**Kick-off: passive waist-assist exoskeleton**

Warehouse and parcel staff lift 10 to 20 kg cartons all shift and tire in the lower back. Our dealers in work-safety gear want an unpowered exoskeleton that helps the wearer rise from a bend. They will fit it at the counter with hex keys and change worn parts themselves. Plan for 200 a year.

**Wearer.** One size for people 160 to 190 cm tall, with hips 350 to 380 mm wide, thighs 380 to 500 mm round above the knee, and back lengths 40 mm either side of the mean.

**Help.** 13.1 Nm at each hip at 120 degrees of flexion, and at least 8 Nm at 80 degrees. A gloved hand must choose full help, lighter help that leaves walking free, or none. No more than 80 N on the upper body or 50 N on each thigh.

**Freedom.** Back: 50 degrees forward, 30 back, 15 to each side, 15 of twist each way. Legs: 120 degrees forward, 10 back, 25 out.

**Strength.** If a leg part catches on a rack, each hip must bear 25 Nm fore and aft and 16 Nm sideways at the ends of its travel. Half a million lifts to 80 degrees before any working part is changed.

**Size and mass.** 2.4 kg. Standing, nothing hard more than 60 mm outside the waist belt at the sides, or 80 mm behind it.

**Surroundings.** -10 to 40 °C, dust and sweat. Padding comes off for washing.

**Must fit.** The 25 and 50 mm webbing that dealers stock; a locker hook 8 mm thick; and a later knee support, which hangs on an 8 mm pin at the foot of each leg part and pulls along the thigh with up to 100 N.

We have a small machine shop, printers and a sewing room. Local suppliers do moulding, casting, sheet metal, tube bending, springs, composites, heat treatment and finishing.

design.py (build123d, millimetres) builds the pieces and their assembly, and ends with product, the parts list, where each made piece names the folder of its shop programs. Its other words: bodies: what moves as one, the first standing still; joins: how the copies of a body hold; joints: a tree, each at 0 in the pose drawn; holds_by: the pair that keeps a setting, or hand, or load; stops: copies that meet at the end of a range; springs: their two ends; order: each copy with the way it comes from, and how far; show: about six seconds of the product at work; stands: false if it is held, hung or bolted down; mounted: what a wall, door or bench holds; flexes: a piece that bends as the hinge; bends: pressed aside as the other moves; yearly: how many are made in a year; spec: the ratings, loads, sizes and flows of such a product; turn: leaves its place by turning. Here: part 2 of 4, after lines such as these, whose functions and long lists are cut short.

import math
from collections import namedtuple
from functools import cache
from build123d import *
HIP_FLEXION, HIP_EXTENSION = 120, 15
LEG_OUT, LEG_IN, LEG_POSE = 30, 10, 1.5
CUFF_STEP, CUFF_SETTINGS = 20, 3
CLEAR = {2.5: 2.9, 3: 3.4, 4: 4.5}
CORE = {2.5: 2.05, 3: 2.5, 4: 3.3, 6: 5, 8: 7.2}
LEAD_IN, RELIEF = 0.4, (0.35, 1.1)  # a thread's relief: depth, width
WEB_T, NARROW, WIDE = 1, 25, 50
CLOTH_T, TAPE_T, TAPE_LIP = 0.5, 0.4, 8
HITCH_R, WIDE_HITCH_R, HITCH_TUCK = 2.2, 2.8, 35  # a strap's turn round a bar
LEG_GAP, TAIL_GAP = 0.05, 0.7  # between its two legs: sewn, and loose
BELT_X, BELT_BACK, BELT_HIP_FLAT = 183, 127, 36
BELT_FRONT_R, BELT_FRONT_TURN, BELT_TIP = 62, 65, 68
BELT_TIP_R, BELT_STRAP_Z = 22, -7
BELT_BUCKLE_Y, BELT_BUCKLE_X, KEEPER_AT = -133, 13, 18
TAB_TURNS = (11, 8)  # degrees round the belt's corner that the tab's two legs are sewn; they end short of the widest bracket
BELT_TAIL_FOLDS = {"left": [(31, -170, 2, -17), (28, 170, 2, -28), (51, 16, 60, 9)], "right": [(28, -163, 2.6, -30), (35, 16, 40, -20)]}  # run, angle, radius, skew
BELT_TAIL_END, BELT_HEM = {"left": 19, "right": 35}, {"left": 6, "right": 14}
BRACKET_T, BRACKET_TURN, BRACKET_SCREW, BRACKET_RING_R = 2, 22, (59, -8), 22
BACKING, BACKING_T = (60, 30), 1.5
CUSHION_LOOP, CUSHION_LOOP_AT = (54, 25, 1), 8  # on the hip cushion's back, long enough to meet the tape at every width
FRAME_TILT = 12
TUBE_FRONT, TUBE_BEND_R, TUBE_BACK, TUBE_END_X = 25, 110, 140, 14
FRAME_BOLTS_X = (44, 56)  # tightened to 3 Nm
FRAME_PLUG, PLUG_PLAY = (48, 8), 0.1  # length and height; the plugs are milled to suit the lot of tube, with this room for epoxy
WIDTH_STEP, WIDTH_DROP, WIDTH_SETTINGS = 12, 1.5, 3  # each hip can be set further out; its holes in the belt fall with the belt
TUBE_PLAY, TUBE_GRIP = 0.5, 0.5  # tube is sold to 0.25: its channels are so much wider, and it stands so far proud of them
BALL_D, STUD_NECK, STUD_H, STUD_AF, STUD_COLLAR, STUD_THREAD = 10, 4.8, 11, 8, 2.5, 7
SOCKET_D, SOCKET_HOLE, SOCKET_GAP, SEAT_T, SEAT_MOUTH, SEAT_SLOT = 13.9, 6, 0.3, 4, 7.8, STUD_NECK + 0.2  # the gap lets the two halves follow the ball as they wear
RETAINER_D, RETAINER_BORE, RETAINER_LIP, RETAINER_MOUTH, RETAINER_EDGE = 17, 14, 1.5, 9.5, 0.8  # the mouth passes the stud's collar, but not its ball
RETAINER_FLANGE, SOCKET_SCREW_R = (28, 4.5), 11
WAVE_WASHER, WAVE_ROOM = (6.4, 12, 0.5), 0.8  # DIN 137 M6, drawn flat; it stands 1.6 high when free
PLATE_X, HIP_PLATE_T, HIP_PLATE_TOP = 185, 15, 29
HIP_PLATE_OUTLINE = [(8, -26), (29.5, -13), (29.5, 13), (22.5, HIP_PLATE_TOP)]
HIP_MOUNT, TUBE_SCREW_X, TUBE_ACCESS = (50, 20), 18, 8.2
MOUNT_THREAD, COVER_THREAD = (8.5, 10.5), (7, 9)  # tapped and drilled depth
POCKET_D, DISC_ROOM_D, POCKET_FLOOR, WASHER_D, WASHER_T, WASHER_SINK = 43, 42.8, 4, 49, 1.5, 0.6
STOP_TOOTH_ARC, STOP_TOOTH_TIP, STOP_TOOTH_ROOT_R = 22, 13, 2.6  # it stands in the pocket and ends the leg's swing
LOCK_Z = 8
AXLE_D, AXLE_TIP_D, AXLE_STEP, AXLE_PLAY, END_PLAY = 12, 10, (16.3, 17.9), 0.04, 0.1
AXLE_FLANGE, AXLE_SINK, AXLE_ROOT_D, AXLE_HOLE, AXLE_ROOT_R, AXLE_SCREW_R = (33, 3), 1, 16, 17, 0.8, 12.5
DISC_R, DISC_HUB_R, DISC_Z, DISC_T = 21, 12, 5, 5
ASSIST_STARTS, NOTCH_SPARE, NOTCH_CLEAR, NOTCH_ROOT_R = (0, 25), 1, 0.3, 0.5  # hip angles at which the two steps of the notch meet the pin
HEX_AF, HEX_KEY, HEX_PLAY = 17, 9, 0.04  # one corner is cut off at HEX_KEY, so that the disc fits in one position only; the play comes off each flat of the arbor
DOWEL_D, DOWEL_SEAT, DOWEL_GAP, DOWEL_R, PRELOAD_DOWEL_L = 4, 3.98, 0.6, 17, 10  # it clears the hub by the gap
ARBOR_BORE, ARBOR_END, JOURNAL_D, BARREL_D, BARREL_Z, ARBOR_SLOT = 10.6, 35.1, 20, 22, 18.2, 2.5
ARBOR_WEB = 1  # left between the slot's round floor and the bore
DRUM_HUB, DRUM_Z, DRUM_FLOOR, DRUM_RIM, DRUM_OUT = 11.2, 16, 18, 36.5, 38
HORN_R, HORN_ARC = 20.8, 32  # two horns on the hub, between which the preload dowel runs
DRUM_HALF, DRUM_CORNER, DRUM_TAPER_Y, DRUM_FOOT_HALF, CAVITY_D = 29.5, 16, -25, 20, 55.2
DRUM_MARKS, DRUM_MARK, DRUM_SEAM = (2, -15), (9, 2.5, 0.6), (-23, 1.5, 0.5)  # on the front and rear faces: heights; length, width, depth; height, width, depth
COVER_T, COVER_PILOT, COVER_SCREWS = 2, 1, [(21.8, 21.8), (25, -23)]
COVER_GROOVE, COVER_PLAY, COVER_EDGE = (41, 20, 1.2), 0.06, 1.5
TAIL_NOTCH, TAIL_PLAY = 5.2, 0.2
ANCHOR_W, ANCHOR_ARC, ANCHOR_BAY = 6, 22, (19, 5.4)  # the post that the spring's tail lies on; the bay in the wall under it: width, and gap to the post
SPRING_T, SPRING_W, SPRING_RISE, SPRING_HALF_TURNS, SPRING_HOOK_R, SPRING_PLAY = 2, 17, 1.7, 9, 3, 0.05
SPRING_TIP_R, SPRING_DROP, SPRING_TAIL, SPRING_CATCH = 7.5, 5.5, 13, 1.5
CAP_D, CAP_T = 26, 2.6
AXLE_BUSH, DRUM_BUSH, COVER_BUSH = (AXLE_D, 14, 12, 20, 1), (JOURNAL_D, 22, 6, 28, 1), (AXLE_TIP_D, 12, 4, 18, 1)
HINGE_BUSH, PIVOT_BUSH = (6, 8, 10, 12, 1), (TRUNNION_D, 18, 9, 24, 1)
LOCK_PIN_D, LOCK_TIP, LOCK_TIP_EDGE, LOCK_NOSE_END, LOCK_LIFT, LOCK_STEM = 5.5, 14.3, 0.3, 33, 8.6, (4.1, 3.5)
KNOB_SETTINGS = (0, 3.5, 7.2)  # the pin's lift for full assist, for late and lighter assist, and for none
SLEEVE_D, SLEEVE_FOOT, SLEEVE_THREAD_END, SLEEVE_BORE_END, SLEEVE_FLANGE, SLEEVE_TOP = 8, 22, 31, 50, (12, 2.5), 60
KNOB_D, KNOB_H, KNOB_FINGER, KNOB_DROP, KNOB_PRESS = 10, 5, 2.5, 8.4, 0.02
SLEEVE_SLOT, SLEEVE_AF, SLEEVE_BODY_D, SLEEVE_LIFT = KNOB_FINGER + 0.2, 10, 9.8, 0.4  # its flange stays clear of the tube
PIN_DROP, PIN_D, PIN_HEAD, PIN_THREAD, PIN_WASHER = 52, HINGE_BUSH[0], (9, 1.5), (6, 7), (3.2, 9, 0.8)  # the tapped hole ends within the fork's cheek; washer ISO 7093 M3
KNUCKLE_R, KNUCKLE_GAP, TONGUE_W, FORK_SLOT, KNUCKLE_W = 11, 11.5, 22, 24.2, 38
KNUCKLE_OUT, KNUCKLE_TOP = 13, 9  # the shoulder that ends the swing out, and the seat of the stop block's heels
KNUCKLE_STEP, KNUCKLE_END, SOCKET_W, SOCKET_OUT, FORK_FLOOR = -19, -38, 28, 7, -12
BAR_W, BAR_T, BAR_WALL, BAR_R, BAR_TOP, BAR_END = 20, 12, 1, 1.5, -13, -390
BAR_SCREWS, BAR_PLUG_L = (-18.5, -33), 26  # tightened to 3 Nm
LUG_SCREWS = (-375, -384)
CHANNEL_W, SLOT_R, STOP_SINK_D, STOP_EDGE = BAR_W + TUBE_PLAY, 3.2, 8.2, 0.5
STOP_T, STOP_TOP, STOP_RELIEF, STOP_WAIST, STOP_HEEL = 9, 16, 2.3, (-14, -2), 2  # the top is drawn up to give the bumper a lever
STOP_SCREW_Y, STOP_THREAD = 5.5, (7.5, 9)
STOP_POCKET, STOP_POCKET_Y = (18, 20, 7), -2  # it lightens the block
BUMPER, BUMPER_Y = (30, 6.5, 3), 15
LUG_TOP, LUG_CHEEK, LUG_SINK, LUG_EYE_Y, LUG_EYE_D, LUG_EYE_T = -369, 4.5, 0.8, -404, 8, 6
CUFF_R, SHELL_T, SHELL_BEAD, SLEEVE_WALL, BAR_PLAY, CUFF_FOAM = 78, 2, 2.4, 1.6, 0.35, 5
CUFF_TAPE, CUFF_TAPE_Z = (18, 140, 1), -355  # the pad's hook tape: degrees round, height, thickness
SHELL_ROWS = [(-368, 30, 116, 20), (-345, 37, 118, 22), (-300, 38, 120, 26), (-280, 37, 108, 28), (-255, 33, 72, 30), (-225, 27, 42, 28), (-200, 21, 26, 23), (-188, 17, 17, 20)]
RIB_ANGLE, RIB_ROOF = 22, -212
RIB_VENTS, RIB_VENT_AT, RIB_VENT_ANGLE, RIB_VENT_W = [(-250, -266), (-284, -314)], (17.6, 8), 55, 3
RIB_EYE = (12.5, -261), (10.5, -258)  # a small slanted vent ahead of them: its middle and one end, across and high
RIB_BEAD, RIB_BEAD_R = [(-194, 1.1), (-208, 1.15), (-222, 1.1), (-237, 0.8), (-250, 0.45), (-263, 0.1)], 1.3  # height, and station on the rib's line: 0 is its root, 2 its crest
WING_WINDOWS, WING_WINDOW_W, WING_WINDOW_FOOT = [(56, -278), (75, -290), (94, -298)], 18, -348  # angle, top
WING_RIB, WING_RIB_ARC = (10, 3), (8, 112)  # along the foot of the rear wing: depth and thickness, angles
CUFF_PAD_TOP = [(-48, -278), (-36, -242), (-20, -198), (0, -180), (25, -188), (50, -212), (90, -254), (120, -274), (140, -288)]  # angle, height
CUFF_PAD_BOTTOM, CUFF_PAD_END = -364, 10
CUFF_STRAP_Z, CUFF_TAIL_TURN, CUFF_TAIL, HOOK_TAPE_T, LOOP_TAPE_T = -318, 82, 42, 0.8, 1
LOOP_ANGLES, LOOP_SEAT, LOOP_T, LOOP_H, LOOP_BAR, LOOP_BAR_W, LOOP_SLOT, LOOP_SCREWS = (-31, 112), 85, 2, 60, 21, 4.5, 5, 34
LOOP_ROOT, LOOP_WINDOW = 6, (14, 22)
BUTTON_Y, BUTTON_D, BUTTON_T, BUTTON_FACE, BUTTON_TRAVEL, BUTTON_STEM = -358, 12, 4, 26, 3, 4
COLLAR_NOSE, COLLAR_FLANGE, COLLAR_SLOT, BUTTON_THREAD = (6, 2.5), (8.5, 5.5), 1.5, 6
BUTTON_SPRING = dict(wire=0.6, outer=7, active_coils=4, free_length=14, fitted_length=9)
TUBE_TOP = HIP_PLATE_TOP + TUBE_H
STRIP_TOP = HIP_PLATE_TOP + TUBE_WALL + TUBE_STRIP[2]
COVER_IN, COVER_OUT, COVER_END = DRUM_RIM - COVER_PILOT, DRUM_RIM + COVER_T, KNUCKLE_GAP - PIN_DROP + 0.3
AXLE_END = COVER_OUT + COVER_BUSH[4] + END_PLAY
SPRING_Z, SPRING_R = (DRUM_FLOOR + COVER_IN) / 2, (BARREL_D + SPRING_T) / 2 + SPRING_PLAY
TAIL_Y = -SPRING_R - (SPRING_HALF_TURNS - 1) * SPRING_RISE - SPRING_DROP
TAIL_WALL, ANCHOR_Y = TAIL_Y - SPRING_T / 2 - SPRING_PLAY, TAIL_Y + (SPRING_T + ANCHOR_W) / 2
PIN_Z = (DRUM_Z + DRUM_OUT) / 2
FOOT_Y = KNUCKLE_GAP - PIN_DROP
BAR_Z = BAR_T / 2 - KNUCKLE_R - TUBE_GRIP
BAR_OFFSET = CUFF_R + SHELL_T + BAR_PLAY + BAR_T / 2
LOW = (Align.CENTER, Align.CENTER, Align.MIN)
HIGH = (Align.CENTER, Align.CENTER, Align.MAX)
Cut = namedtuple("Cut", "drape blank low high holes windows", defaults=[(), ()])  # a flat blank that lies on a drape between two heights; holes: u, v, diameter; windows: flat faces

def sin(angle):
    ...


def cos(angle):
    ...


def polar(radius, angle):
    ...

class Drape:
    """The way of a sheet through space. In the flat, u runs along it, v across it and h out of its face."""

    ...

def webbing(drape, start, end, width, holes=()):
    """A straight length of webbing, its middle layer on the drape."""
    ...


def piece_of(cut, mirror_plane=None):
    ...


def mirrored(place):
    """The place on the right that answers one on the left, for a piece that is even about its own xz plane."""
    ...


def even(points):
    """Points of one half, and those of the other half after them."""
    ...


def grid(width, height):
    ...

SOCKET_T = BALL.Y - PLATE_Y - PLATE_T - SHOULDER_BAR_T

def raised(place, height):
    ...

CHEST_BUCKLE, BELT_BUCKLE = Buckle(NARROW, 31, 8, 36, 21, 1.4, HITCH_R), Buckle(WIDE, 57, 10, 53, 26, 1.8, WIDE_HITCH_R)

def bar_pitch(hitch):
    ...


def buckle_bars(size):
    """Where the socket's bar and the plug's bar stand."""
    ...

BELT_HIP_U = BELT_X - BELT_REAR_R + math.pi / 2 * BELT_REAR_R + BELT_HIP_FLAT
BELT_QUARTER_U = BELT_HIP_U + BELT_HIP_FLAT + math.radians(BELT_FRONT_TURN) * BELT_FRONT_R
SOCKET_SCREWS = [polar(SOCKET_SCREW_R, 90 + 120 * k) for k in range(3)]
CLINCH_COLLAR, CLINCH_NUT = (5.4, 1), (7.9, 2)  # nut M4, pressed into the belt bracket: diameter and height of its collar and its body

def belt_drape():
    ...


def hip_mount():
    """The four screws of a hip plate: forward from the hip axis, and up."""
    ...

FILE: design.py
def make_cushion_loop():
    with BuildPart() as strip:
        Box(*CUSHION_LOOP, align=LOW)
    return strip.part


def make_backing_plate():
    with BuildPart() as plate:
        with BuildSketch():
            RectangleRounded(*BACKING, 5)
            with Locations(*grid(*HIP_MOUNT)):
                Circle(CLEAR[4] / 2, mode=Mode.SUBTRACT)
        extrude(amount=BACKING_T)
    return plate.part


def belt_bracket_cut():
    """The right bracket: flat under the hip plate, then forward round the belt."""
    drape = Drape(Plane(belt_drape().frame(BELT_HIP_U))).fold(BELT_HIP_FLAT, -BRACKET_TURN, BELT_FRONT_R)
    nose = BRACKET_SCREW[0] + 8
    with BuildSketch() as blank:
        Polygon((-34, -20), (nose, BRACKET_SCREW[1] - 11), (nose, BRACKET_SCREW[1] + 12), (26, 24), (-34, 13), align=None)
        fillet(blank.vertices(), 6)
        Circle(BRACKET_RING_R)  # round the axle's flange
        Circle(AXLE_FLANGE[0] / 2 + 0.3, mode=Mode.SUBTRACT)
        with Locations(*hip_mount()):
            Circle(CLEAR[4] / 2, mode=Mode.SUBTRACT)
    return Cut(drape, blank.face(), 0, BRACKET_T, [(*BRACKET_SCREW, CLINCH_COLLAR[0])])


def keeper_place():
    """The right belt adjuster; its x points to the buckle."""
    return belt_drape().frame(BELT_QUARTER_U + KEEPER_AT, BELT_STRAP_Z, TAPE_T)


def belt_buckle_place():
    return Location(Plane((BELT_BUCKLE_X, BELT_BUCKLE_Y, BELT_STRAP_Z), x_dir=(1, 0, 0), z_dir=(0, -1, 0)))


def belt_tab_cut():
    """Sewn to the belt; it holds the adjuster. Its u = 0 is at the adjuster's first bar."""
    tail = Drape(Plane((0, 0, WEB_T / 2), x_dir=(-1, 0, 0), z_dir=(0, 0, 1))).fold(KEEPER_AT, -TAB_TURNS[0], BELT_FRONT_R + TAPE_T + WEB_T / 2)
    drape = tail.reversed().hitch(Location(), WIDE_HITCH_R)
    drape.fold(KEEPER_AT - 8, TAB_TURNS[1], BELT_FRONT_R + TAPE_T + 1.5 * WEB_T + LEG_GAP)
    return webbing(drape, -tail.u - 2, drape.u + 2, WIDE)


def belt_strap_cut(name):
    """Drawn on the right. Sewn to the buckle, it runs back through the adjuster, and its tail hangs forward."""
    buckle, (socket_bar, plug_bar) = belt_buckle_place(), buckle_bars(BELT_BUCKLE)
    bar = mirrored(buckle * Pos(plug_bar, 0)) if name == "left" else buckle * Pos(socket_bar, 0)
    start = Drape(raised(buckle * Pos(bar.position.X - BELT_BUCKLE_X, 0), WEB_T / 2)).hitch(bar, WIDE_HITCH_R)
    drape = start.reversed().onto(raised(keeper_place(), WEB_T / 2), 50).hitch(keeper_place() * Pos(bar_pitch(WIDE_HITCH_R), 0), WIDE_HITCH_R)
    for fold in BELT_TAIL_FOLDS[name]:
        drape.fold(*fold)
    return webbing(drape.hem(drape.u + BELT_TAIL_END[name]), -start.u - 14, drape.u + BELT_HEM[name], WIDE)


# ---------------------------------------------------------------- Thigh cuff, drawn for the left: x outward, y to the rear, z up from the hinge pin
def cuff_pad_cut():
    first, last = CUFF_PAD_TOP[0][0], CUFF_PAD_TOP[-1][0]
    drape = Drape(Plane((*polar(CUFF_R, first), 0), x_dir=(*polar(1, first + 90), 0), z_dir=(*polar(1, first), 0))).fold(0, first - last, CUFF_R)
    top = [(math.radians(angle - first) * CUFF_R, height) for angle, height in CUFF_PAD_TOP]
    start, end = (-CUFF_PAD_END, top[0][1] - 25), (drape.u + CUFF_PAD_END, top[-1][1] - 14)
    with BuildSketch() as blank:
        with BuildLine():
            Spline(start, *top, end)
            FilletPolyline(end, (end[0], CUFF_PAD_BOTTOM), (start[0], CUFF_PAD_BOTTOM), start, radius=CUFF_PAD_END - 2)
        make_face()
    return Cut(drape, blank.face(), -CUFF_TAPE[2] - CUFF_FOAM, -CUFF_TAPE[2])


def cuff_lining_cut():
    pad = cuff_pad_cut()
    return pad._replace(low=pad.low - CLOTH_T, high=pad.low)


def make_cuff_tape():
    """Hook tape on the shell and loop tape on the pad, so that the pad pulls off for washing. Drawn as one layer"""
    arc, height, thickness = CUFF_TAPE
    with BuildPart() as strip:
        with BuildSketch(Plane.XZ.rotated((0, 0, -arc / 2))):
            with Locations((CUFF_R - thickness / 2, CUFF_TAPE_Z + height / 2)):
                Rectangle(thickness, height)
        revolve(axis=Axis.Z, revolution_arc=arc)
    return strip.part


def loop_places():
    """The two strap loops on the left shell; x points away from the shell's middle, z outward."""
    return [Location(Plane((*polar(LOOP_SEAT, angle), CUFF_STRAP_Z), x_dir=(*polar(1, angle + turn), 0), z_dir=(*polar(1, angle), 0))) for angle, turn in zip(LOOP_ANGLES, (-90, 90))]


def cuff_wrap(hitch):
    """The strap's straight run from the thigh to its turn round a loop's bar, and how many degrees from the loop's screws it leaves the thigh."""
    radius, reach = CUFF_R + WEB_T + hitch, math.hypot(LOOP_SEAT + LOOP_T / 2, LOOP_BAR)
    straight = math.sqrt(reach ** 2 - radius ** 2)
    return straight, math.degrees(math.atan2(LOOP_BAR, LOOP_SEAT + LOOP_T / 2) + math.atan2(straight, radius))


@cache
def cuff_strap_run():
    """Sewn to the rear loop, round the thigh, through the front loop and back on itself. Gives its way, and where it starts, leaves the thigh and ends; it meets the thigh at 0."""
    radius, turn = CUFF_R + WEB_T, WIDE_HITCH_R + HOOK_TAPE_T
    (rear_run, rear_lead), (front_run, front_lead) = cuff_wrap(WIDE_HITCH_R), cuff_wrap(turn)
    rear, front, tail = LOOP_ANGLES[1] + rear_lead, 360 + LOOP_ANGLES[0] - front_lead, radius + WEB_T + HOOK_TAPE_T + LOOP_TAPE_T
    start = Drape(Plane((*polar(radius, rear), 0), x_dir=(*polar(1, rear - 90), 0), z_dir=(*polar(1, rear), 0)))
    drape = start.hitch(start.flats[0] * Pos(rear_run, 0), WIDE_HITCH_R).reversed().fold(0, rear - front, radius)
    leaves = drape.u
    drape.hitch(drape.frame(leaves + front_run), turn, HOOK_TAPE_T + LOOP_TAPE_T)
    drape.onto(Plane((*polar(tail, front - CUFF_TAIL_TURN), 0), z_dir=(*polar(-1, front - CUFF_TAIL_TURN), 0)), tail)
    return drape, -start.u - 22, leaves, drape.u + CUFF_TAIL


def cuff_strap_cut():
    """Loop tape covers its first half and hook tape all the rest, so that 50 mm or more of them meet on any thigh from 360 to 530 mm round."""
    drape, start, _, end = cuff_strap_run()
    return webbing(drape, start, end, WIDE)


def make_loop_tape():
    drape, _, leaves, _ = cuff_strap_run()
    return piece_of(webbing(drape, -2, leaves + 1, WIDE)._replace(low=WEB_T / 2, high=WEB_T / 2 + LOOP_TAPE_T))


def make_hook_tape():
    drape, _, leaves, end = cuff_strap_run()
    return piece_of(webbing(drape, leaves + 1, end, WIDE)._replace(low=WEB_T / 2, high=WEB_T / 2 + HOOK_TAPE_T))


def make_cuff_loop():
    reach = LOOP_BAR + LOOP_BAR_W / 2
    with BuildPart() as loop:
        with BuildSketch():
            with Locations(((reach - LOOP_ROOT) / 2, 0)):
                RectangleRounded(reach + LOOP_ROOT, LOOP_H, 4)
            with Locations((LOOP_BAR - (LOOP_BAR_W + LOOP_SLOT) / 2, 0)):
                RectangleRounded(LOOP_SLOT, WIDE + 2, 1, mode=Mode.SUBTRACT)
            with Locations((LOOP_WINDOW[0] / 2 - LOOP_ROOT + 3, 0)):
                RectangleRounded(*LOOP_WINDOW, 4, mode=Mode.SUBTRACT)
            with GridLocations(0, LOOP_SCREWS, 1, 2):
                Circle(CLEAR[3] / 2, mode=Mode.SUBTRACT)
        extrude(amount=LOOP_T)
    return loop.part


def rib_line(height, front, crest, wall=0):
    """The rib's outer face at one height, or its inner face."""
    angle, shoulder = min(front - 3, RIB_ANGLE) - 2 * wall, max(CUFF_R + crest - 5, BAR_OFFSET + BAR_T / 2 + SHELL_T) - wall
    half = [(*polar(CUFF_R + SHELL_T, angle), height), (shoulder, BAR_W / 2 + 2 - wall / 2, height)]
    return Edge.make_spline([*((x, -y, z) for x, y, z in half), (CUFF_R + crest - wall, 0, height), *half[::-1]], parameters=[0, 1, 2, 3, 4])


def shell_section(height, front, rear, crest):
    """The shell at one height: two wings with beaded edges, and between them the rib that holds the bar."""
    outer, rib = CUFF_R + SHELL_T, min(front - 3, RIB_ANGLE)

    def at(radius, angle):
        return Vector(*polar(radius, angle), height)

    edges = [rib_line(height, front, crest), Edge.make_three_point_arc(at(CUFF_R, -rib), at(CUFF_R, 0), at(CUFF_R, rib))]
    for side, edge in ((-1, front), (1, rear)):
        bead = max(edge - 6, (rib + edge) / 2)
        edges += [Edge.make_three_point_arc(*(at(radius, side * angle) for angle in (rib, (rib + end) / 2, end))) for radius, end in ((CUFF_R, edge), (outer, bead))]
        edges.append(Edge.make_three_point_arc(at(outer, side * bead), at(outer + SHELL_BEAD * (edge - bead) / 6, side * (edge - 0.3 * (edge - bead))), at(CUFF_R + 0.6 * SHELL_T, side * (edge + 0.3))))
        edges.append(Edge.make_line(at(CUFF_R + 0.6 * SHELL_T, side * (edge + 0.3)), at(CUFF_R, side * edge)))
    return Wire(edges)


def rib_room(height, front, crest):
    line = rib_line(height, front, crest, SHELL_T)
    return Wire([line, Edge.make_three_point_arc(line @ 1, (CUFF_R + SHELL_T, 0, height), line @ 0)])


def rib_bead(row_at):
    """The raised line that sweeps from the rib's shoulder forward to its root."""
    rows = [(row_at(height), station) for height, station in RIB_BEAD]
    path = Edge.make_spline([Vector(rib_line(height, front, crest).geom_adaptor().Value(station)) for (height, front, _, crest), station in rows])
    return Solid.sweep(Face(Wire.make_circle(RIB_BEAD_R, Plane(path @ 0, z_dir=path % 0))), path)


def lying_hole(diameter):
    """Its roof is two slopes and a short bridge, so that it prints without support."""
    with BuildSketch() as hole:
        Circle(diameter / 2)
        Polygon(*even([(0, 0), polar(diameter / 2, 45), polar(diameter / 2 / cos(22.5), 67.5)]), align=None)
    return hole.sketch


def make_thigh_shell(mirror_plane=None):
    def row_at(height):
        return height, *(guide.geom_adaptor().Value((height - foot) / (top - foot)).Y() for guide in guides)

    foot, top = SHELL_ROWS[0][0], SHELL_ROWS[-1][0]
    guides = [Edge.make_spline([(row[0], row[k]) for row in SHELL_ROWS], parameters=[(row[0] - foot) / (top - foot) for row in SHELL_ROWS]) for k in (1, 2, 3)]
    rows = [row_at(foot + (top - foot) * i / 30) for i in range(31)]
    sleeve = Pos(BAR_OFFSET, 0, foot) * Box(BAR_T + 2 * (BAR_PLAY + SLEEVE_WALL), BAR_W + 2 * (BAR_PLAY + SLEEVE_WALL), 2 * (top - foot))
    button = Plane((BAR_OFFSET, 0, BUTTON_Y), x_dir=(-1, 0, 0), z_dir=(0, 1, 0))
    spring_seat = BUTTON_FACE - BUTTON_T - BUTTON_SPRING["fitted_length"]
    with BuildPart() as shell:
        add(Solid.make_loft([shell_section(*row) for row in rows]))
        add(Solid.make_loft([rib_room(height, front, crest) for height, front, _, crest in rows if height <= RIB_ROOF]) - sleeve, mode=Mode.SUBTRACT)  # the rib is hollow round the bar's sleeve
        bead = rib_bead(row_at)
        add([bead, bead.mirror(Plane.XZ)])
        with BuildSketch(Plane((0, 0, foot), x_dir=(*polar(1, WING_RIB_ARC[0]), 0), z_dir=(*polar(1, WING_RIB_ARC[0] - 90), 0))):  # it stiffens the rear wing
            Polygon((CUFF_R + 1, 0), (CUFF_R + SHELL_T + WING_RIB[0], 0), (CUFF_R + SHELL_T + WING_RIB[0], WING_RIB[1]), (CUFF_R + 1, WING_RIB[1] + 2), align=None)
        revolve(axis=Axis.Z, revolution_arc=WING_RIB_ARC[1] - WING_RIB_ARC[0])
        for side in (1, -1):
            with BuildSketch(Plane((CUFF_R + RIB_VENT_AT[0], side * RIB_VENT_AT[1], 0), x_dir=(*polar(1, side * RIB_VENT_ANGLE + 90), 0), z_dir=(*polar(1, side * RIB_VENT_ANGLE), 0))):
                for upper, lower in RIB_VENTS:
                    SlotCenterPoint((0, (upper + lower) / 2), (0, upper), RIB_VENT_W)
                SlotCenterPoint(*[(side * across, height) for across, height in RIB_EYE], RIB_VENT_W)
            extrude(amount=12, mode=Mode.SUBTRACT)
        for angle, peak in WING_WINDOWS:
            with BuildSketch(Plane((*polar(CUFF_R, angle), 0), x_dir=(*polar(1, angle + 90), 0), z_dir=(*polar(1, angle), 0))) as window:
                Polygon((0, WING_WINDOW_FOOT), *even([(WING_WINDOW_W / 2, WING_WINDOW_FOOT + 6), (WING_WINDOW_W / 2, peak - 12), (0, peak)]), align=None)
                fillet(window.vertices(), 2)
            extrude(amount=2 * SHELL_T, both=True, mode=Mode.SUBTRACT)
        with BuildSketch(button):  # boss round the button
            Circle(BUTTON_D / 2 + SHELL_T)
            Rectangle(BUTTON_D + 2, BUTTON_Y - foot, align=(Align.CENTER, Align.MAX))
        extrude(amount=BUTTON_FACE - 2, both=True)
        for seat in loop_places():
            with BuildSketch(Plane(seat * Pos(-LOOP_ROOT, 0) * Rot(0, 90, 0))):  # sloped beneath, so that it prints without support
                Polygon((0, -LOOP_SCREWS / 2 - 5), (6.5, -LOOP_SCREWS / 2 - 12), (6.5, LOOP_SCREWS / 2 + 12), (0, LOOP_SCREWS / 2 + 5), align=None)
            extrude(amount=2 * LOOP_ROOT)
            with Locations(seat), GridLocations(0, LOOP_SCREWS, 1, 2):
                Hole(2, 5.5)  # for heat-set inserts M3
        with Locations((BAR_OFFSET, 0, (foot + top) / 2)):
            Box(BAR_T + 2 * BAR_PLAY, BAR_W + 2 * BAR_PLAY, top - foot + 2, mode=Mode.SUBTRACT)
        with Locations(button):
            Cylinder(BUTTON_STEM / 2 + 0.3, BUTTON_FACE, align=HIGH, mode=Mode.SUBTRACT)
        for diameter, floor in ((COLLAR_FLANGE[0] + 0.5, BAR_W / 2), (BUTTON_SPRING["outer"] + 1, -spring_seat), (BUTTON_D + 0.6, BUTTON_T + BUTTON_TRAVEL - BUTTON_FACE)):
            with BuildSketch(button.offset(floor)):
                add(lying_hole(diameter))
            extrude(amount=math.copysign(BUTTON_FACE, floor), mode=Mode.SUBTRACT)
        if mirror_plane:
            mirror(about=mirror_plane, mode=Mode.REPLACE)
    return shell.part


# ---------------------------------------------------------------- Turned pieces: outlines as radius and height
def turned(outline):
    with BuildPart() as piece:
        with BuildSketch(Plane.XZ):
            Polygon(*outline, align=None)
        revolve(axis=Axis.Z)
    return piece.part


def tapped(size, thread, drilled):
    """A blind tapped hole down from z = 0: the thread at its major diameter, then the tap drill."""
    return turned([(0, -drilled), (CORE[size] / 2, -drilled), (CORE[size] / 2, -thread), (size / 2, -thread), (size / 2, 0), (0, 0)])


def bored(diameter, depth, lead_in=LEAD_IN):
    """A seat down from z = 0, with its lead-in."""
    return turned([(0, -depth), (diameter / 2, -depth), (diameter / 2, -lead_in), (diameter / 2 + lead_in, 0), (0, 0)])


def relief(radius, shoulder):
    """The groove in which a thread runs out above a shoulder."""
    return [(radius - RELIEF[0], shoulder), (radius - RELIEF[0], shoulder + RELIEF[1]), (radius, shoulder + RELIEF[1])]


AXLE_THREAD, COLLAR_START = 9, BAR_W / 2 - COLLAR_NOSE[1]
PIN_END = -KNUCKLE_W - 0.2
AXLE_SCREWS = [polar(AXLE_SCREW_R, 45 + 90 * k) for k in range(4)]
AXLE_BACK = AXLE_SINK - AXLE_FLANGE[1]
SPRING_LEG_X = (SPRING_T - ARBOR_SLOT) / 2  # the inner leg lies against the wall that pulls it
SPRING_LEAD = math.degrees(math.asin((SPRING_HOOK_R - SPRING_LEG_X) / (SPRING_R - SPRING_HOOK_R)))  # where its bend runs into the first half turn
LIP_R = SPRING_HOOK_R - SPRING_T / 2
LIP_TOP = (SPRING_R - SPRING_HOOK_R) * cos(SPRING_LEAD) + LIP_R - SPRING_PLAY
ARBOR_SLOT_END, ARBOR_SLOT_FLOOR = SPRING_Z - SPRING_W / 2, ARBOR_BORE / 2 + ARBOR_WEB


def axle_outline():
    flange, root, shaft, tip = [(diameter - AXLE_PLAY) / 2 for diameter in (AXLE_FLANGE[0], AXLE_ROOT_D, AXLE_D, AXLE_TIP_D)]
    return [(0, AXLE_BACK), (flange, AXLE_BACK), (flange, AXLE_SINK), (root, AXLE_SINK), (shaft, AXLE_SINK + root - shaft), (shaft, AXLE_STEP[0]), (tip, AXLE_STEP[1]), (tip, AXLE_END - 0.5), (tip - 0.5, AXLE_END), (0, AXLE_END)]


def make_axle():
    """Its flange is screwed to the hip plate and takes the leg's sideways moment, which gives 95 MPa at its root."""
    outline = axle_outline()
    with BuildPart() as axle:
        with BuildSketch(Plane.XZ) as section:
            Polygon(*outline, align=None)
            fillet([section.vertices().sort_by_distance((*outline[k], 0))[0] for k in (3, 4, 6)], AXLE_ROOT_R)
        revolve(axis=Axis.Z)
        with Locations((0, 0, AXLE_END)):
            add(tapped(4, AXLE_THREAD, AXLE_THREAD + 3), mode=Mode.SUBTRACT)
        with Locations(Pos(0, 0, AXLE_BACK) * Rot(180, 0, 0)), Locations(*AXLE_SCREWS):
            CounterSinkHole(CLEAR[3] / 2, 1.12 * 3, AXLE_FLANGE[1], counter_sink_angle=90)
    return axle.part


def keyed_hexagon(play=0):
    """The corners of the arbor's hexagon, of which the lowest is cut off."""
    corner, key = (HEX_AF / 2 - play) / cos(30), HEX_KEY - play
    return even([((corner - key) / math.tan(math.radians(30)), -key), polar(corner, -30), polar(corner, 30), (0, corner)])


def arbor_outline():
    journal, barrel = (JOURNAL_D - AXLE_PLAY) / 2, BARREL_D / 2
    return [(0, DISC_Z), (journal, DISC_Z), (journal, BARREL_Z), (barrel, BARREL_Z), (barrel, ARBOR_END - 0.5), (barrel - 0.5, ARBOR_END), (0, ARBOR_END)]

def make_arbor():
    """The spring's first half turn lies on the barrel and its leg hooks over a rounded lip of the slot, so that the leg only pulls: 1.6 kN on 50 mm2.
    The web under the slot keeps the barrel a closed ring, which that pull can't spread."""
    half = ARBOR_SLOT / 2
    with BuildSketch() as flank:
        with BuildLine():
            Polyline((half + LIP_R, LIP_TOP), (half + LIP_R, BARREL_D), (0, BARREL_D), (0, ARBOR_SLOT_FLOOR))
            floor = JernArc((0, ARBOR_SLOT_FLOOR), (1, 0), half, 90)
            Line(floor @ 1, (half, LIP_TOP - LIP_R))
            TangentArc((half, LIP_TOP - LIP_R), (half + LIP_R, LIP_TOP), tangent=(0, 1))
        make_face()
    with BuildPart() as arbor:
        add(turned(arbor_outline()))
        Cylinder(ARBOR_BORE / 2, ARBOR_END, align=LOW, mode=Mode.SUBTRACT)
        with Locations(Pos(0, 0, DISC_Z) * Rot(180, 0, 0)):
            add(bored(AXLE_BUSH[1], BARREL_Z - DISC_Z), mode=Mode.SUBTRACT)
        with BuildSketch(Plane.XY.offset(DISC_Z)):  # hexagon for the lock disc
            Circle(JOURNAL_D)
            Polygon(*keyed_hexagon(HEX_PLAY), align=None, mode=Mode.SUBTRACT)
        extrude(amount=DISC_T, mode=Mode.SUBTRACT)
        with BuildSketch(Plane.XY.offset(ARBOR_SLOT_END)):  # slot for the spring's inner leg
            add(flank.sketch)
            mirror(about=Plane.YZ)
        extrude(amount=ARBOR_END, mode=Mode.SUBTRACT)
        revolve(Pos(0, 0, ARBOR_SLOT_END) * flank.sketch, Axis((0, 0, ARBOR_SLOT_END), (0, 1, 0)), 180, mode=Mode.SUBTRACT)
    return arbor.part


def hub_cap_outline():
    return [(CLEAR[4] / 2, 0), (CAP_D / 2, 0), (CAP_D / 2, 0.8), (CAP_D / 2 - 5, CAP_T), (1.12 * 4, CAP_T), (CLEAR[4] / 2, CAP_T - 1.12 * 4 + CLEAR[4] / 2)]


def lock_sleeve_outline():
    """Its shoulder seats on the strip in the tube, and so sets the pin's depth."""
    shank, body, flange, hole, under = SLEEVE_D / 2, SLEEVE_BODY_D / 2, SLEEVE_FLANGE[0] / 2, LOCK_STEM[1] / 2 + 0.05, TUBE_TOP + SLEEVE_LIFT
    return [(LOCK_PIN_D / 2, SLEEVE_FOOT), (shank - 0.5, SLEEVE_FOOT), (shank, SLEEVE_FOOT + 0.5), (shank, STRIP_TOP), (body, STRIP_TOP), (body, under), (flange, under), (flange, TUBE_TOP + SLEEVE_FLANGE[1]),
            (body, TUBE_TOP + SLEEVE_FLANGE[1]), (shank, SLEEVE_TOP), (hole, SLEEVE_TOP), (hole, SLEEVE_BORE_END), (LOCK_PIN_D / 2, SLEEVE_BORE_END)]


KNOB_SLOTS = [(90 + 360 * k / len(KNOB_SETTINGS), KNOB_DROP - lift) for k, lift in enumerate(KNOB_SETTINGS)]  # direction, depth


def make_lock_sleeve():
    """The knob's finger drops into one of three slots, whose depth sets how far the pin enters the lock disc."""
    with BuildPart() as sleeve:
        add(turned(lock_sleeve_outline()))
        for angle, depth in KNOB_SLOTS:
            with Locations(Location((0, 0, SLEEVE_TOP), angle)):
                Box(SLEEVE_D, SLEEVE_SLOT, depth, align=(Align.MIN, Align.CENTER, Align.MAX), mode=Mode.SUBTRACT)
        Box(2 * SLEEVE_FLANGE[0], SLEEVE_AF, 3 * SLEEVE_TOP, mode=Mode.INTERSECT)  # spanner flats
    return sleeve.part


def lock_pin_outline():
    """The stem is plain from inside the sleeve to the top of the knob: a knock of 100 N on the parked knob gives it 500 MPa at most."""
    nose, stem, neck = LOCK_PIN_D / 2 - 0.025, LOCK_STEM[0] / 2, (LOCK_STEM[1] + KNOB_PRESS) / 2
    shoulder, top = SLEEVE_BORE_END - LOCK_LIFT, SLEEVE_TOP + KNOB_H
    return [(0, LOCK_TIP), (nose - LOCK_TIP_EDGE, LOCK_TIP), (nose, LOCK_TIP + LOCK_TIP_EDGE), (nose, LOCK_NOSE_END), (stem, LOCK_NOSE_END), (stem, shoulder), (neck, shoulder), (neck, top - LEAD_IN), (neck - LEAD_IN, top), (0, top)]


def knob_outline():
    foot, top, bore = SLEEVE_TOP - KNOB_DROP, SLEEVE_TOP + KNOB_H, LOCK_STEM[1] / 2
    return [(bore, foot), (SLEEVE_D / 2, foot), (SLEEVE_D / 2, SLEEVE_TOP + 0.2), (KNOB_D / 2, SLEEVE_TOP + 1.4), (KNOB_D / 2, top - 1), (KNOB_D / 2 - 1, top), (bore, top)]


def make_knob():
    """Pressed on the pin. Of its shank one finger is left, which lies along the stem."""
    with BuildPart() as knob:
        add(turned(knob_outline()))
        with BuildSketch(Plane.XY.offset(SLEEVE_TOP + 0.2)):
            Circle(KNOB_D)
            Rectangle(KNOB_FINGER, SLEEVE_D, align=(Align.CENTER, Align.MIN), mode=Mode.SUBTRACT)
        extrude(amount=-2 * KNOB_DROP, mode=Mode.SUBTRACT)
    return knob.part


def make_hinge_pin():
    """Hardened to 48 HRC. A hex key in its head holds it while another turns the screw at its far end."""
    head, shaft = PIN_HEAD[0] / 2, PIN_D / 2 - 0.015
    with BuildPart() as pin:
        add(turned([(0, PIN_END), (shaft - 0.3, PIN_END), (shaft, PIN_END + 0.3), (shaft, 0), (head, 0), (head, PIN_HEAD[1]), (0, PIN_HEAD[1])]))
        with Locations(Pos(0, 0, PIN_END) * Rot(180, 0, 0)):
            add(tapped(3, *PIN_THREAD), mode=Mode.SUBTRACT)
    return with_key(pin.part, 4, PIN_HEAD[1])


def button_outline():
    head, stem, end = BUTTON_D / 2, BUTTON_STEM / 2, COLLAR_START + BUTTON_THREAD
    return [(0, -BUTTON_FACE), (head - 1, -BUTTON_FACE), (head, 1 - BUTTON_FACE), (head, BUTTON_T - BUTTON_FACE), (stem, BUTTON_T - BUTTON_FACE), (stem, COLLAR_START), *relief(1.5, COLLAR_START), (1.5, end - 0.4), (1.1, end), (0, end)]


def collar_outline():
    nose, flange, end = COLLAR_NOSE[0] / 2, COLLAR_FLANGE[0] / 2, BAR_W / 2 + COLLAR_FLANGE[1]
    return [(1.5, COLLAR_START), (nose - 0.4, COLLAR_START), (nose, COLLAR_START + 0.4), (nose, BAR_W / 2), (flange, BAR_W / 2), (flange, end), (1.5, end)]


def make_collar():
    with BuildPart() as collar:
        add(turned(collar_outline()))
        with Locations((0, 0, BAR_W / 2 + COLLAR_FLANGE[1])):  # screwdriver slot
            Box(COLLAR_FLANGE[0] + 1, COLLAR_SLOT, COLLAR_SLOT, align=HIGH, mode=Mode.SUBTRACT)
    return collar.part


BALL_SEAT_R = BALL_D / 2


def ball_socket_outline():
    """The front half of the bearing. A wave washer in front of it sets the friction."""
    return [(SOCKET_HOLE / 2, WAVE_ROOM - SOCKET_T), (SOCKET_D / 2, WAVE_ROOM - SOCKET_T), (SOCKET_D / 2, 0), (SOCKET_HOLE / 2, 0)]


def ball_seat_outline():
    """The rear half, into which the assist pulls the ball with 3 MPa."""
    return [(SEAT_MOUTH / 2, SOCKET_GAP), (SOCKET_D / 2, SOCKET_GAP), (SOCKET_D / 2, SEAT_T), (SEAT_MOUTH / 2, SEAT_T)]


def make_ball_half(outline, slot=None):
    with BuildPart() as half:
        with BuildSketch(Plane.XZ):
            Polygon(*outline, align=None)
            Circle(BALL_SEAT_R, mode=Mode.SUBTRACT)
        revolve(axis=Axis.Z)
        if slot:  # the stud's neck passes here
            Box(slot, SOCKET_D, 3 * SEAT_T, align=(Align.CENTER, Align.MIN, Align.CENTER), mode=Mode.SUBTRACT)
    return half.part


def ball_retainer_outline():
    bore, wall, flange, mouth = [diameter / 2 for diameter in (RETAINER_BORE, RETAINER_D, RETAINER_FLANGE[0], RETAINER_MOUTH)]
    shoulder, end = RETAINER_FLANGE[1] - SOCKET_T, SEAT_T + RETAINER_LIP
    return [(bore, -SOCKET_T), (flange, -SOCKET_T), (flange, shoulder), (wall, shoulder), (wall, end - RETAINER_EDGE), (wall - RETAINER_EDGE, end), (mouth, end), (mouth, SEAT_T), (bore, SEAT_T)]


def make_ball_retainer():
    """A cup round both halves of the bearing, screwed down metal to metal on the shoulder bar."""
    with BuildPart() as cup:
        add(turned(ball_retainer_outline()))
        with Locations(*SOCKET_SCREWS):
            Hole(3 / 2)
    return cup.part


def make_coil_spring(spring):
    with BuildPart() as coil:
        Cylinder(spring["outer"] / 2, spring["fitted_length"], align=LOW)
        Hole(spring["outer"] / 2 - spring["wire"])
    return coil.part


# ---------------------------------------------------------------- Hip unit. The lock disc and the spring are drawn for the right, and turned over for the left
STOP_TOOTH = even([polar(radius, STOP_TOOTH_ARC / 2 - 90) for radius in (POCKET_D, STOP_TOOTH_TIP / cos(STOP_TOOTH_ARC / 2))])


def make_hip_plate():
    with BuildPart() as plate:
        with BuildSketch() as outline:
            Polygon(*even(HIP_PLATE_OUTLINE), align=None)
            fillet(outline.vertices(), 4)
        extrude(amount=HIP_PLATE_T)
        with Locations((0, 0, HIP_PLATE_T)):
            Hole(WASHER_D / 2, WASHER_SINK)
            Hole(POCKET_D / 2, HIP_PLATE_T - DISC_Z - DISC_T)
        with BuildSketch(Plane.XY.offset(POCKET_FLOOR)) as pocket:  # the lock disc's room, round the stop tooth
            Circle(DISC_ROOM_D / 2)
            Polygon(*STOP_TOOTH, align=None, mode=Mode.SUBTRACT)
            fillet(pocket.vertices().group_by(Axis.Y)[0], STOP_TOOTH_ROOT_R)
        extrude(amount=HIP_PLATE_T, mode=Mode.SUBTRACT)
        with Locations(Rot(180, 0, 0)):
            Hole(AXLE_FLANGE[0] / 2, AXLE_SINK)
            Hole(AXLE_HOLE / 2, POCKET_FLOOR)
            with Locations(*AXLE_SCREWS):
                Hole(3 / 2, POCKET_FLOOR)
            with Locations(*grid(*HIP_MOUNT)):
                add(tapped(4, *MOUNT_THREAD), mode=Mode.SUBTRACT)
        with Locations(Pos(0, HIP_PLATE_TOP, LOCK_Z) * Rot(-90, 0, 0)):
            Hole(SLEEVE_D / 2, HIP_PLATE_TOP - DISC_ROOM_D / 2 + 1)
            with GridLocations(2 * TUBE_SCREW_X, 0, 2, 1):
                add(tapped(4, *MOUNT_THREAD), mode=Mode.SUBTRACT)
    return plate.part


def make_thrust_washer():
    with BuildPart() as washer:
        Cylinder(WASHER_D / 2 - 0.2, WASHER_T, align=LOW)
        Hole(POCKET_D / 2)
    return washer.part


LOCK_ANGLE = 90 + FRAME_TILT
PRELOAD_DOWEL = polar(DOWEL_R, 270 + HIP_FLEXION / 2)


def make_lock_disc():
    """The notch lets the leg step back, and forward as far as the step that the pin reaches. The long cut-out ends the swing on the plate's tooth."""
    def flank(angle, aside):
        return [Vector(x, aside).rotate(Axis.Z, angle) for x in (DISC_HUB_R / 2, 3 * DISC_R)]

    def corners_on(sketch, radius):
        return [corner for corner in sketch.vertices() if abs(corner.distance_to((0, 0, 0)) - radius) < 0.01 and corner.X < radius - 1]

    notch, ends = LOCK_PIN_D / 2 + 0.05, (LOCK_ANGLE + 180 - HIP_FLEXION - STOP_TOOTH_ARC / 2, LOCK_ANGLE + 180 + HIP_EXTENSION + STOP_TOOTH_ARC / 2)
    with BuildPart() as disc:
        with BuildSketch() as outline:
            Circle(DISC_R)
            for start, lift in reversed(list(zip(ASSIST_STARTS, KNOB_SETTINGS))):
                floor = LOCK_TIP + lift - NOTCH_CLEAR
                Polygon(*flank(LOCK_ANGLE - start, -notch), *flank(LOCK_ANGLE + HIP_EXTENSION + NOTCH_SPARE, notch)[::-1], align=None, mode=Mode.SUBTRACT)
                Circle(floor)
                fillet(corners_on(outline, floor), NOTCH_ROOT_R)
            Polygon(*flank(ends[0], -0.05), polar(3 * DISC_R, sum(ends) / 2), *flank(ends[1], 0.05)[::-1], align=None, mode=Mode.SUBTRACT)
            fillet([outline.vertices().sort_by_distance((*polar(DISC_R, end), 0))[0] for end in ends], STOP_TOOTH_ROOT_R + 0.4)
            Circle(DISC_HUB_R)
            Polygon(*keyed_hexagon(), align=None, mode=Mode.SUBTRACT)
            with Locations(PRELOAD_DOWEL):
                Circle(DOWEL_SEAT / 2, mode=Mode.SUBTRACT)
        extrude(amount=DISC_T / 2, both=True)
    return disc.part


def spring_runs():
    """The strip from its inner tip outward: straight lengths, and bends as angle and radius."""
    first, *radii, last = [SPRING_R + k * SPRING_RISE for k in range(SPRING_HALF_TURNS)]
    leg = (SPRING_R - SPRING_HOOK_R) * cos(SPRING_LEAD) - SPRING_TIP_R
    return [leg, (90 + SPRING_LEAD, SPRING_HOOK_R), (180 - SPRING_LEAD, first), *((180, radius) for radius in radii), (90, last), SPRING_DROP, (90, last), SPRING_TAIL, (-90, SPRING_HOOK_R), SPRING_CATCH]


SPRING_TIPS = [(SPRING_LEG_X, SPRING_TIP_R), (SPRING_TAIL + SPRING_HOOK_R, TAIL_Y - SPRING_HOOK_R - SPRING_CATCH)]


def make_spiral_spring():
    """Its straight tail gives up the moment between the drum's post and its wall, so that the catch beyond carries none.
    The coils work at 870 MPa in a lift of 80 degrees, and at 1160 on the end stop."""
    leg, *runs = spring_runs()
    with BuildPart() as spring:
        with BuildLine() as path:
            last = PolarLine(SPRING_TIPS[0], leg, 90)
            for run in runs:
                last = JernArc(last @ 1, last % 1, run[1], run[0]) if isinstance(run, tuple) else PolarLine(last @ 1, run, direction=last % 1)
        with BuildSketch(Plane((*SPRING_TIPS[0], 0), x_dir=(1, 0, 0), z_dir=(0, 1, 0))):
            Rectangle(SPRING_T, SPRING_W)
        sweep(path=path.line)
    return spring.part


def drum_outline(bottom):
    """The outline of drum and cover, down to that height."""
    with BuildSketch() as outline:
        Polygon(*even([(DRUM_FOOT_HALF, FOOT_Y), (DRUM_HALF, DRUM_TAPER_Y), (DRUM_HALF, DRUM_HALF)]), align=None)
        fillet(outline.vertices().group_by(Axis.Y)[-1], DRUM_CORNER)
        fillet([corner for corner in outline.vertices() if abs(corner.Y - DRUM_TAPER_Y) < 0.1], 3)
        if bottom > FOOT_Y:
            split(bisect_by=Plane((0, bottom, 0), z_dir=(0, 1, 0)))
    return outline.sketch


def coil_room(play=0):
    """Round above, and drawn out below to the wall that the spring's tail lies on."""
    with BuildSketch() as room:
        with Locations((0, (CAVITY_D / 2 + TAIL_WALL) / 2)):
            SlotOverall(CAVITY_D / 2 - TAIL_WALL - play, CAVITY_D - play, rotation=90)
    return room.sketch


def anchor_outline(play=0):
    """The post's section. It follows the inside of the spring's last coil."""
    with BuildSketch() as anchor:
        with BuildLine(mode=Mode.PRIVATE):
            middle = CenterArc((0, -SPRING_DROP), -SPRING_DROP - ANCHOR_Y, 270 - ANCHOR_ARC / 2, ANCHOR_ARC)
        SlotArc(middle, ANCHOR_W + play)
    return anchor.sketch


def spring_room():
    """With a nose for the spring's tail and a notch for its catch on either side of the post, so that one drum serves both hips."""
    nose, bay = SPRING_TIPS[1][0] - SPRING_T / 2 - TAIL_PLAY, ANCHOR_Y - ANCHOR_W / 2 - ANCHOR_BAY[1]
    with BuildSketch() as room:
        add(coil_room())
        with Locations((0, TAIL_WALL)):
            Rectangle(2 * (nose + TAIL_NOTCH), -TAIL_WALL / 2, align=(Align.CENTER, Align.MIN))
        flank = [(ANCHOR_BAY[0] / 2 - 2, bay), (ANCHOR_BAY[0] / 2 + 1.5, TAIL_WALL)]
        Polygon(*even(flank), align=None)
        for side in (1, -1):
            x = side * (nose + TAIL_NOTCH / 2)
            SlotCenterPoint((x, TAIL_WALL), (x, SPRING_TIPS[1][1] + 0.6), TAIL_NOTCH)
        for corners, radius in (([(nose, TAIL_WALL), flank[1]], LIP_R), (flank[:1], TAIL_NOTCH / 2)):
            fillet([room.vertices().sort_by_distance((*corner, 0))[0] for corner in even(corners)], radius)
        add(anchor_outline(), mode=Mode.SUBTRACT)
    return room.sketch


COVER_SCREW_PLACES = [*even(COVER_SCREWS), (0, ANCHOR_Y)]


def make_drum():
    """The post is one with the floor, and its top is let into the cover and screwed to it: the tail's 1 kN gives 31 MPa in it and 36 on the cover."""
    seat_r, seat = DOWEL_D / 2 + DOWEL_GAP, HIP_FLEXION / 2 - math.degrees((DOWEL_GAP - 0.03) / DOWEL_R)
    with BuildPart() as drum:
        with BuildSketch(Plane.XY.offset(DRUM_Z)):
            add(drum_outline(FOOT_Y))
        extrude(amount=DRUM_RIM - DRUM_Z)
        with Locations((0, FOOT_Y, PIN_Z)):  # tongue
            Box(TONGUE_W, KNUCKLE_GAP + KNUCKLE_R, DRUM_OUT - DRUM_Z, align=(Align.CENTER, Align.MAX, Align.CENTER))
        fillet(drum.edges().group_by(Axis.Y)[0].filter_by(Axis.X), KNUCKLE_R - 0.01)
        with BuildSketch(Plane.XY.offset(DRUM_HUB)):  # hub and horns
            for side in (1, -1):
                Polygon((0, 0), *(polar(2 * HORN_R, 270 + side * angle) for angle in (seat, seat + HORN_ARC)[::side]), align=None)
            Circle(HORN_R, mode=Mode.INTERSECT)
            Circle(DOWEL_R - seat_r)
            with Locations(*even([polar(DOWEL_R, 270 + seat)])):
                Circle(seat_r, mode=Mode.SUBTRACT)
        extrude(amount=DRUM_Z - DRUM_HUB)
        with BuildSketch(Plane.XY.offset(DRUM_FLOOR)):
            add(spring_room())
        extrude(amount=DRUM_OUT, mode=Mode.SUBTRACT)
        with Locations(Pos(0, 0, DRUM_HUB) * Rot(180, 0, 0)):
            add(bored(DRUM_BUSH[1], DRUM_FLOOR - DRUM_HUB), mode=Mode.SUBTRACT)
        with Locations(*[(x, y, DRUM_RIM) for x, y in COVER_SCREW_PLACES]):
            add(tapped(2.5, *COVER_THREAD), mode=Mode.SUBTRACT)
        for side in (1, -1):
            with Locations(Pos(side * TONGUE_W / 2, -PIN_DROP, PIN_Z) * Rot(0, side * 90, 0)):
                add(bored(HINGE_BUSH[1], TONGUE_W / 2), mode=Mode.SUBTRACT)
            with BuildSketch(Plane((side * DRUM_HALF, 0, PIN_Z), x_dir=(0, 0, -side), z_dir=(side, 0, 0))):  # two sunk marks
                with Locations(*[(0, y) for y in DRUM_MARKS]):
                    SlotOverall(*DRUM_MARK[:2])
            extrude(amount=-DRUM_MARK[2], mode=Mode.SUBTRACT)
            with Locations((side * DRUM_HALF, DRUM_SEAM[0], PIN_Z)):  # the seam above the neck is a groove
                Box(2 * DRUM_SEAM[2], DRUM_SEAM[1], DRUM_OUT, mode=Mode.SUBTRACT)
    return drum.part


def make_drum_cover():
    with BuildPart() as cover:
        with BuildSketch(Plane.XY.offset(DRUM_RIM)):
            add(drum_outline(COVER_END))
        extrude(amount=COVER_T)
        fillet(cover.faces().sort_by(Axis.Z)[-1].edges(), COVER_EDGE)
        with BuildSketch(Plane.XY.offset(COVER_IN)):  # pilot, with the seat of the drum's post
            add(coil_room(COVER_PLAY))
            add(anchor_outline(COVER_PLAY), mode=Mode.SUBTRACT)
        extrude(amount=COVER_PILOT)
        with BuildSketch(Plane.XY.offset(COVER_IN)):  # lightening groove
            Circle(COVER_GROOVE[0] / 2)
            Circle(COVER_GROOVE[1] / 2, mode=Mode.SUBTRACT)
        extrude(amount=COVER_GROOVE[2], mode=Mode.SUBTRACT)
        with Locations((0, 0, COVER_OUT)):
            add(bored(COVER_BUSH[1], COVER_OUT - COVER_IN), mode=Mode.SUBTRACT)
        with Locations(*[(x, y, COVER_OUT) for x, y in COVER_SCREW_PLACES]):
            CounterSinkHole(CLEAR[2.5] / 2, 1.12 * 2.5, counter_sink_angle=90)
    return cover.part


# ---------------------------------------------------------------- Abduction hinge and thigh bar: x fore and aft, y up from the pin, z outward
def knuckle_profile():
    """Seen along the pin, as z and y. The sloped shoulder meets the drum's foot when the leg is right out."""
    shoulder = (KNUCKLE_OUT, (KNUCKLE_GAP - KNUCKLE_OUT * sin(LEG_OUT)) / cos(LEG_OUT))
    heel_tangent = 180 - 2 * math.degrees(math.atan(KNUCKLE_TOP / KNUCKLE_R))
    with BuildSketch() as profile:
        Circle(KNUCKLE_R)
        Polygon((-KNUCKLE_R, KNUCKLE_TOP), (-KNUCKLE_R, KNUCKLE_END), (SOCKET_OUT, KNUCKLE_END), (SOCKET_OUT, KNUCKLE_STEP - 4), (KNUCKLE_R, KNUCKLE_STEP), shoulder,
                polar(KNUCKLE_GAP, 90 - LEG_OUT), polar(KNUCKLE_R, 90 - LEG_OUT + math.degrees(math.acos(KNUCKLE_R / KNUCKLE_GAP))), polar(KNUCKLE_R, heel_tangent), align=None)
        fillet(profile.vertices().sort_by_distance((SOCKET_OUT, KNUCKLE_STEP - 4, 0))[0], 6.5)
    return profile.sketch


ALONG_PIN = Plane((0, 0, 0), x_dir=(0, 0, 1), z_dir=(-1, 0, 0))
STOP_SCREWS = even([((FORK_SLOT + KNUCKLE_W) / 4, STOP_SCREW_Y)])


def make_knuckle():
    with BuildPart() as knuckle:
        with BuildSketch(ALONG_PIN):
            add(knuckle_profile())
        extrude(amount=KNUCKLE_W / 2, both=True)
        with BuildSketch():
            RectangleRounded(FORK_SLOT, -2 * FORK_FLOOR, SLOT_R)  # the fork
            with Locations((0, KNUCKLE_R)):
                Rectangle(FORK_SLOT, KNUCKLE_R)
            with Locations(*[(side * (SOCKET_W / 2 + 10), KNUCKLE_STEP - 20) for side in (1, -1)]):
                Rectangle(20, 40)
        extrude(amount=2 * KNUCKLE_OUT, both=True, mode=Mode.SUBTRACT)
        with BuildSketch(Plane.XY.offset(BAR_Z + BAR_T / 2)):  # channel, in which the bar is bedded in epoxy, so that it has no play
            Rectangle(CHANNEL_W, -2 * KNUCKLE_END)
        extrude(amount=-BAR_T, mode=Mode.SUBTRACT)
        with Locations(*[(0, y) for y in BAR_SCREWS]):
            Hole(4 / 2)
        with Locations(*[Pos(x, y, -KNUCKLE_R) * Rot(180, 0, 0) for x, y in STOP_SCREWS]):
            add(tapped(3, *STOP_THREAD), mode=Mode.SUBTRACT)
        with Locations(*[Pos(side * KNUCKLE_W / 2, 0) * Rot(0, side * 90, 0) for side in (1, -1)]):
            add(bored(PIN_D, KNUCKLE_W / 2), mode=Mode.SUBTRACT)
    return knuckle.part


STOP_FACE, STOP_SCREW_SINK = -KNUCKLE_R - TUBE_GRIP, 2.2
STOP_BACK = STOP_FACE - STOP_T
SWUNG_IN = Rot(-LEG_IN, 0, 0)  # how the drum lies when the bumper meets it
BUMPER_SEAT = SWUNG_IN * Pos(0, BUMPER_Y, -KNUCKLE_R - BUMPER[2])


def make_stop_block():
    """It stands on the knuckle's cheeks with two heels and clamps the bar with its foot. The screws in the heels take the bumper's 1.1 kN."""
    with BuildPart() as block:
        with BuildSketch(Plane.XY.offset(STOP_FACE)) as outline:
            Polygon(*even([(SOCKET_W / 2, KNUCKLE_END), (SOCKET_W / 2, STOP_WAIST[0]), (KNUCKLE_W / 2, STOP_WAIST[1]), (KNUCKLE_W / 2, STOP_TOP)]), align=None)
            foot, waist, shoulder, top = outline.vertices().group_by(Axis.Y)
            fillet(waist + shoulder, 6.5)
            fillet(foot + top, 4)
        extrude(amount=-STOP_T)
        chamfer(block.faces().sort_by(Axis.Z)[0].edges(), STOP_EDGE)
        with Locations((0, BAR_TOP, STOP_FACE)):
            Box(2 * KNUCKLE_W, 2 * KNUCKLE_W, STOP_RELIEF, align=(Align.CENTER, Align.MIN, Align.MAX), mode=Mode.SUBTRACT)
        with Locations(*[(x, (STOP_HEEL + KNUCKLE_TOP) / 2, -KNUCKLE_R) for x, _ in STOP_SCREWS]):  # heels
            Box((KNUCKLE_W - FORK_SLOT) / 2, KNUCKLE_TOP - STOP_HEEL, TUBE_GRIP + STOP_RELIEF, align=HIGH)
        with BuildSketch(Plane.XY.offset(STOP_FACE)):
            with Locations((0, STOP_POCKET_Y)):
                RectangleRounded(*STOP_POCKET[:2], 4.5)
        extrude(amount=-STOP_POCKET[2], mode=Mode.SUBTRACT)
        with Locations(BUMPER_SEAT * Pos(0, -BUMPER[1] / 2 - 0.1)):
            Box(2 * KNUCKLE_W, KNUCKLE_W, KNUCKLE_W, align=(Align.CENTER, Align.MIN, Align.MIN), mode=Mode.SUBTRACT)
        with Locations(*STOP_SCREWS):
            Hole(CLEAR[3] / 2)
        with Locations(*[Pos(0, y, STOP_BACK) * Rot(180, 0, 0) for y in BAR_SCREWS]):
            CounterBoreHole(CLEAR[4] / 2, STOP_SINK_D / 2, STOP_SCREW_SINK)
    return block.part


def make_bumper():
    with BuildPart() as bumper:
        with BuildSketch():
            RectangleRounded(*BUMPER[:2], 1.5)
        extrude(amount=BUMPER[2])
    return bumper.part


KEYHOLES = [BUTTON_Y + k * CUFF_STEP for k in range(CUFF_SETTINGS)]


def make_thigh_bar():
    """The button's stem runs in the slot; its collar drops into one of the keyholes in the rear wall, which is +x."""
    with BuildPart() as bar:
        with BuildSketch(Plane.XZ.offset(-BAR_TOP)):
            RectangleRounded(BAR_W, BAR_T, BAR_R)
            RectangleRounded(BAR_W - 2 * BAR_WALL, BAR_T - 2 * BAR_WALL, BAR_R - BAR_WALL, mode=Mode.SUBTRACT)
        extrude(amount=BAR_TOP - BAR_END)
        with Locations(*[(0, y) for y in (*BAR_SCREWS, *LUG_SCREWS)]):
            Hole(CLEAR[4] / 2)
        with BuildSketch(Plane.YZ):
            SlotCenterPoint((KEYHOLES[1], 0), (KEYHOLES[0], 0), BUTTON_STEM + 0.2)
        extrude(amount=BAR_W, both=True, mode=Mode.SUBTRACT)
        with BuildSketch(Plane.YZ):
            with Locations(*[(y, 0) for y in KEYHOLES]):
                Circle(COLLAR_NOSE[0] / 2 + 0.1)
        extrude(amount=BAR_W, mode=Mode.SUBTRACT)
    return bar.part


def make_bar_plug():
    """Bonded into the top of the thigh bar, it bears the 7.5 kN of the two screws in place of the thin walls."""
    with BuildPart() as plug:
        with Locations((0, BAR_TOP - BAR_PLUG_L / 2)):
            Box(BAR_W - 2 * BAR_WALL - PLUG_PLAY, BAR_PLUG_L, BAR_T - 2 * BAR_WALL - PLUG_PLAY)
        chamfer(plug.edges().filter_by(Plane.XY), BAR_R - BAR_WALL)
        with Locations(*[(0, y) for y in BAR_SCREWS]):
            Hole(CLEAR[4] / 2)
    return plug.part


LUG_HALF, LUG_ROOT_R, LUG_PLAY = BAR_T / 2 + LUG_CHEEK, 3.1, 0.35


def make_knee_lug():
    """Closes the bar, and offers its eye to a knee section."""
    with BuildPart() as lug:
        with BuildSketch(ALONG_PIN) as side:
            Polygon(*even([(LUG_EYE_T / 2, LUG_EYE_Y - BAR_W / 2), (LUG_EYE_T / 2, BAR_END - 9.5), (LUG_HALF, BAR_END - 4), (LUG_HALF, LUG_TOP - 2), (LUG_HALF - 2, LUG_TOP)]), align=None)
            fillet(side.vertices().group_by(Axis.Y)[1], 4.5)
            with Locations((0, BAR_END - LUG_ROOT_R + 20)):
                RectangleRounded(BAR_T + LUG_PLAY, 40, LUG_ROOT_R, mode=Mode.SUBTRACT)
        extrude(amount=BAR_W / 2, both=True)
        fillet(lug.edges().group_by(Axis.Y)[0].filter_by(Axis.Z), BAR_W / 2 - 1)
        with Locations((0, LUG_EYE_Y - 1)):
            Hole(LUG_EYE_D / 2)
        with Locations(*[(0, y) for y in LUG_SCREWS]):
            Hole(4 / 2)
        with Locations(*[(0, y, LUG_HALF) for y in LUG_SCREWS]):
            CounterBoreHole(CLEAR[4] / 2, STOP_SINK_D / 2, LUG_SINK, LUG_HALF)
    return lug.part


# ---------------------------------------------------------------- Hip frame and spine
TUBE_BEND_Y = TUBE_BACK - TUBE_BEND_R
WIDTH_HOLES = [FRAME_BOLTS_X[0] + k * WIDTH_STEP for k in range(1 - WIDTH_SETTINGS, 2)]
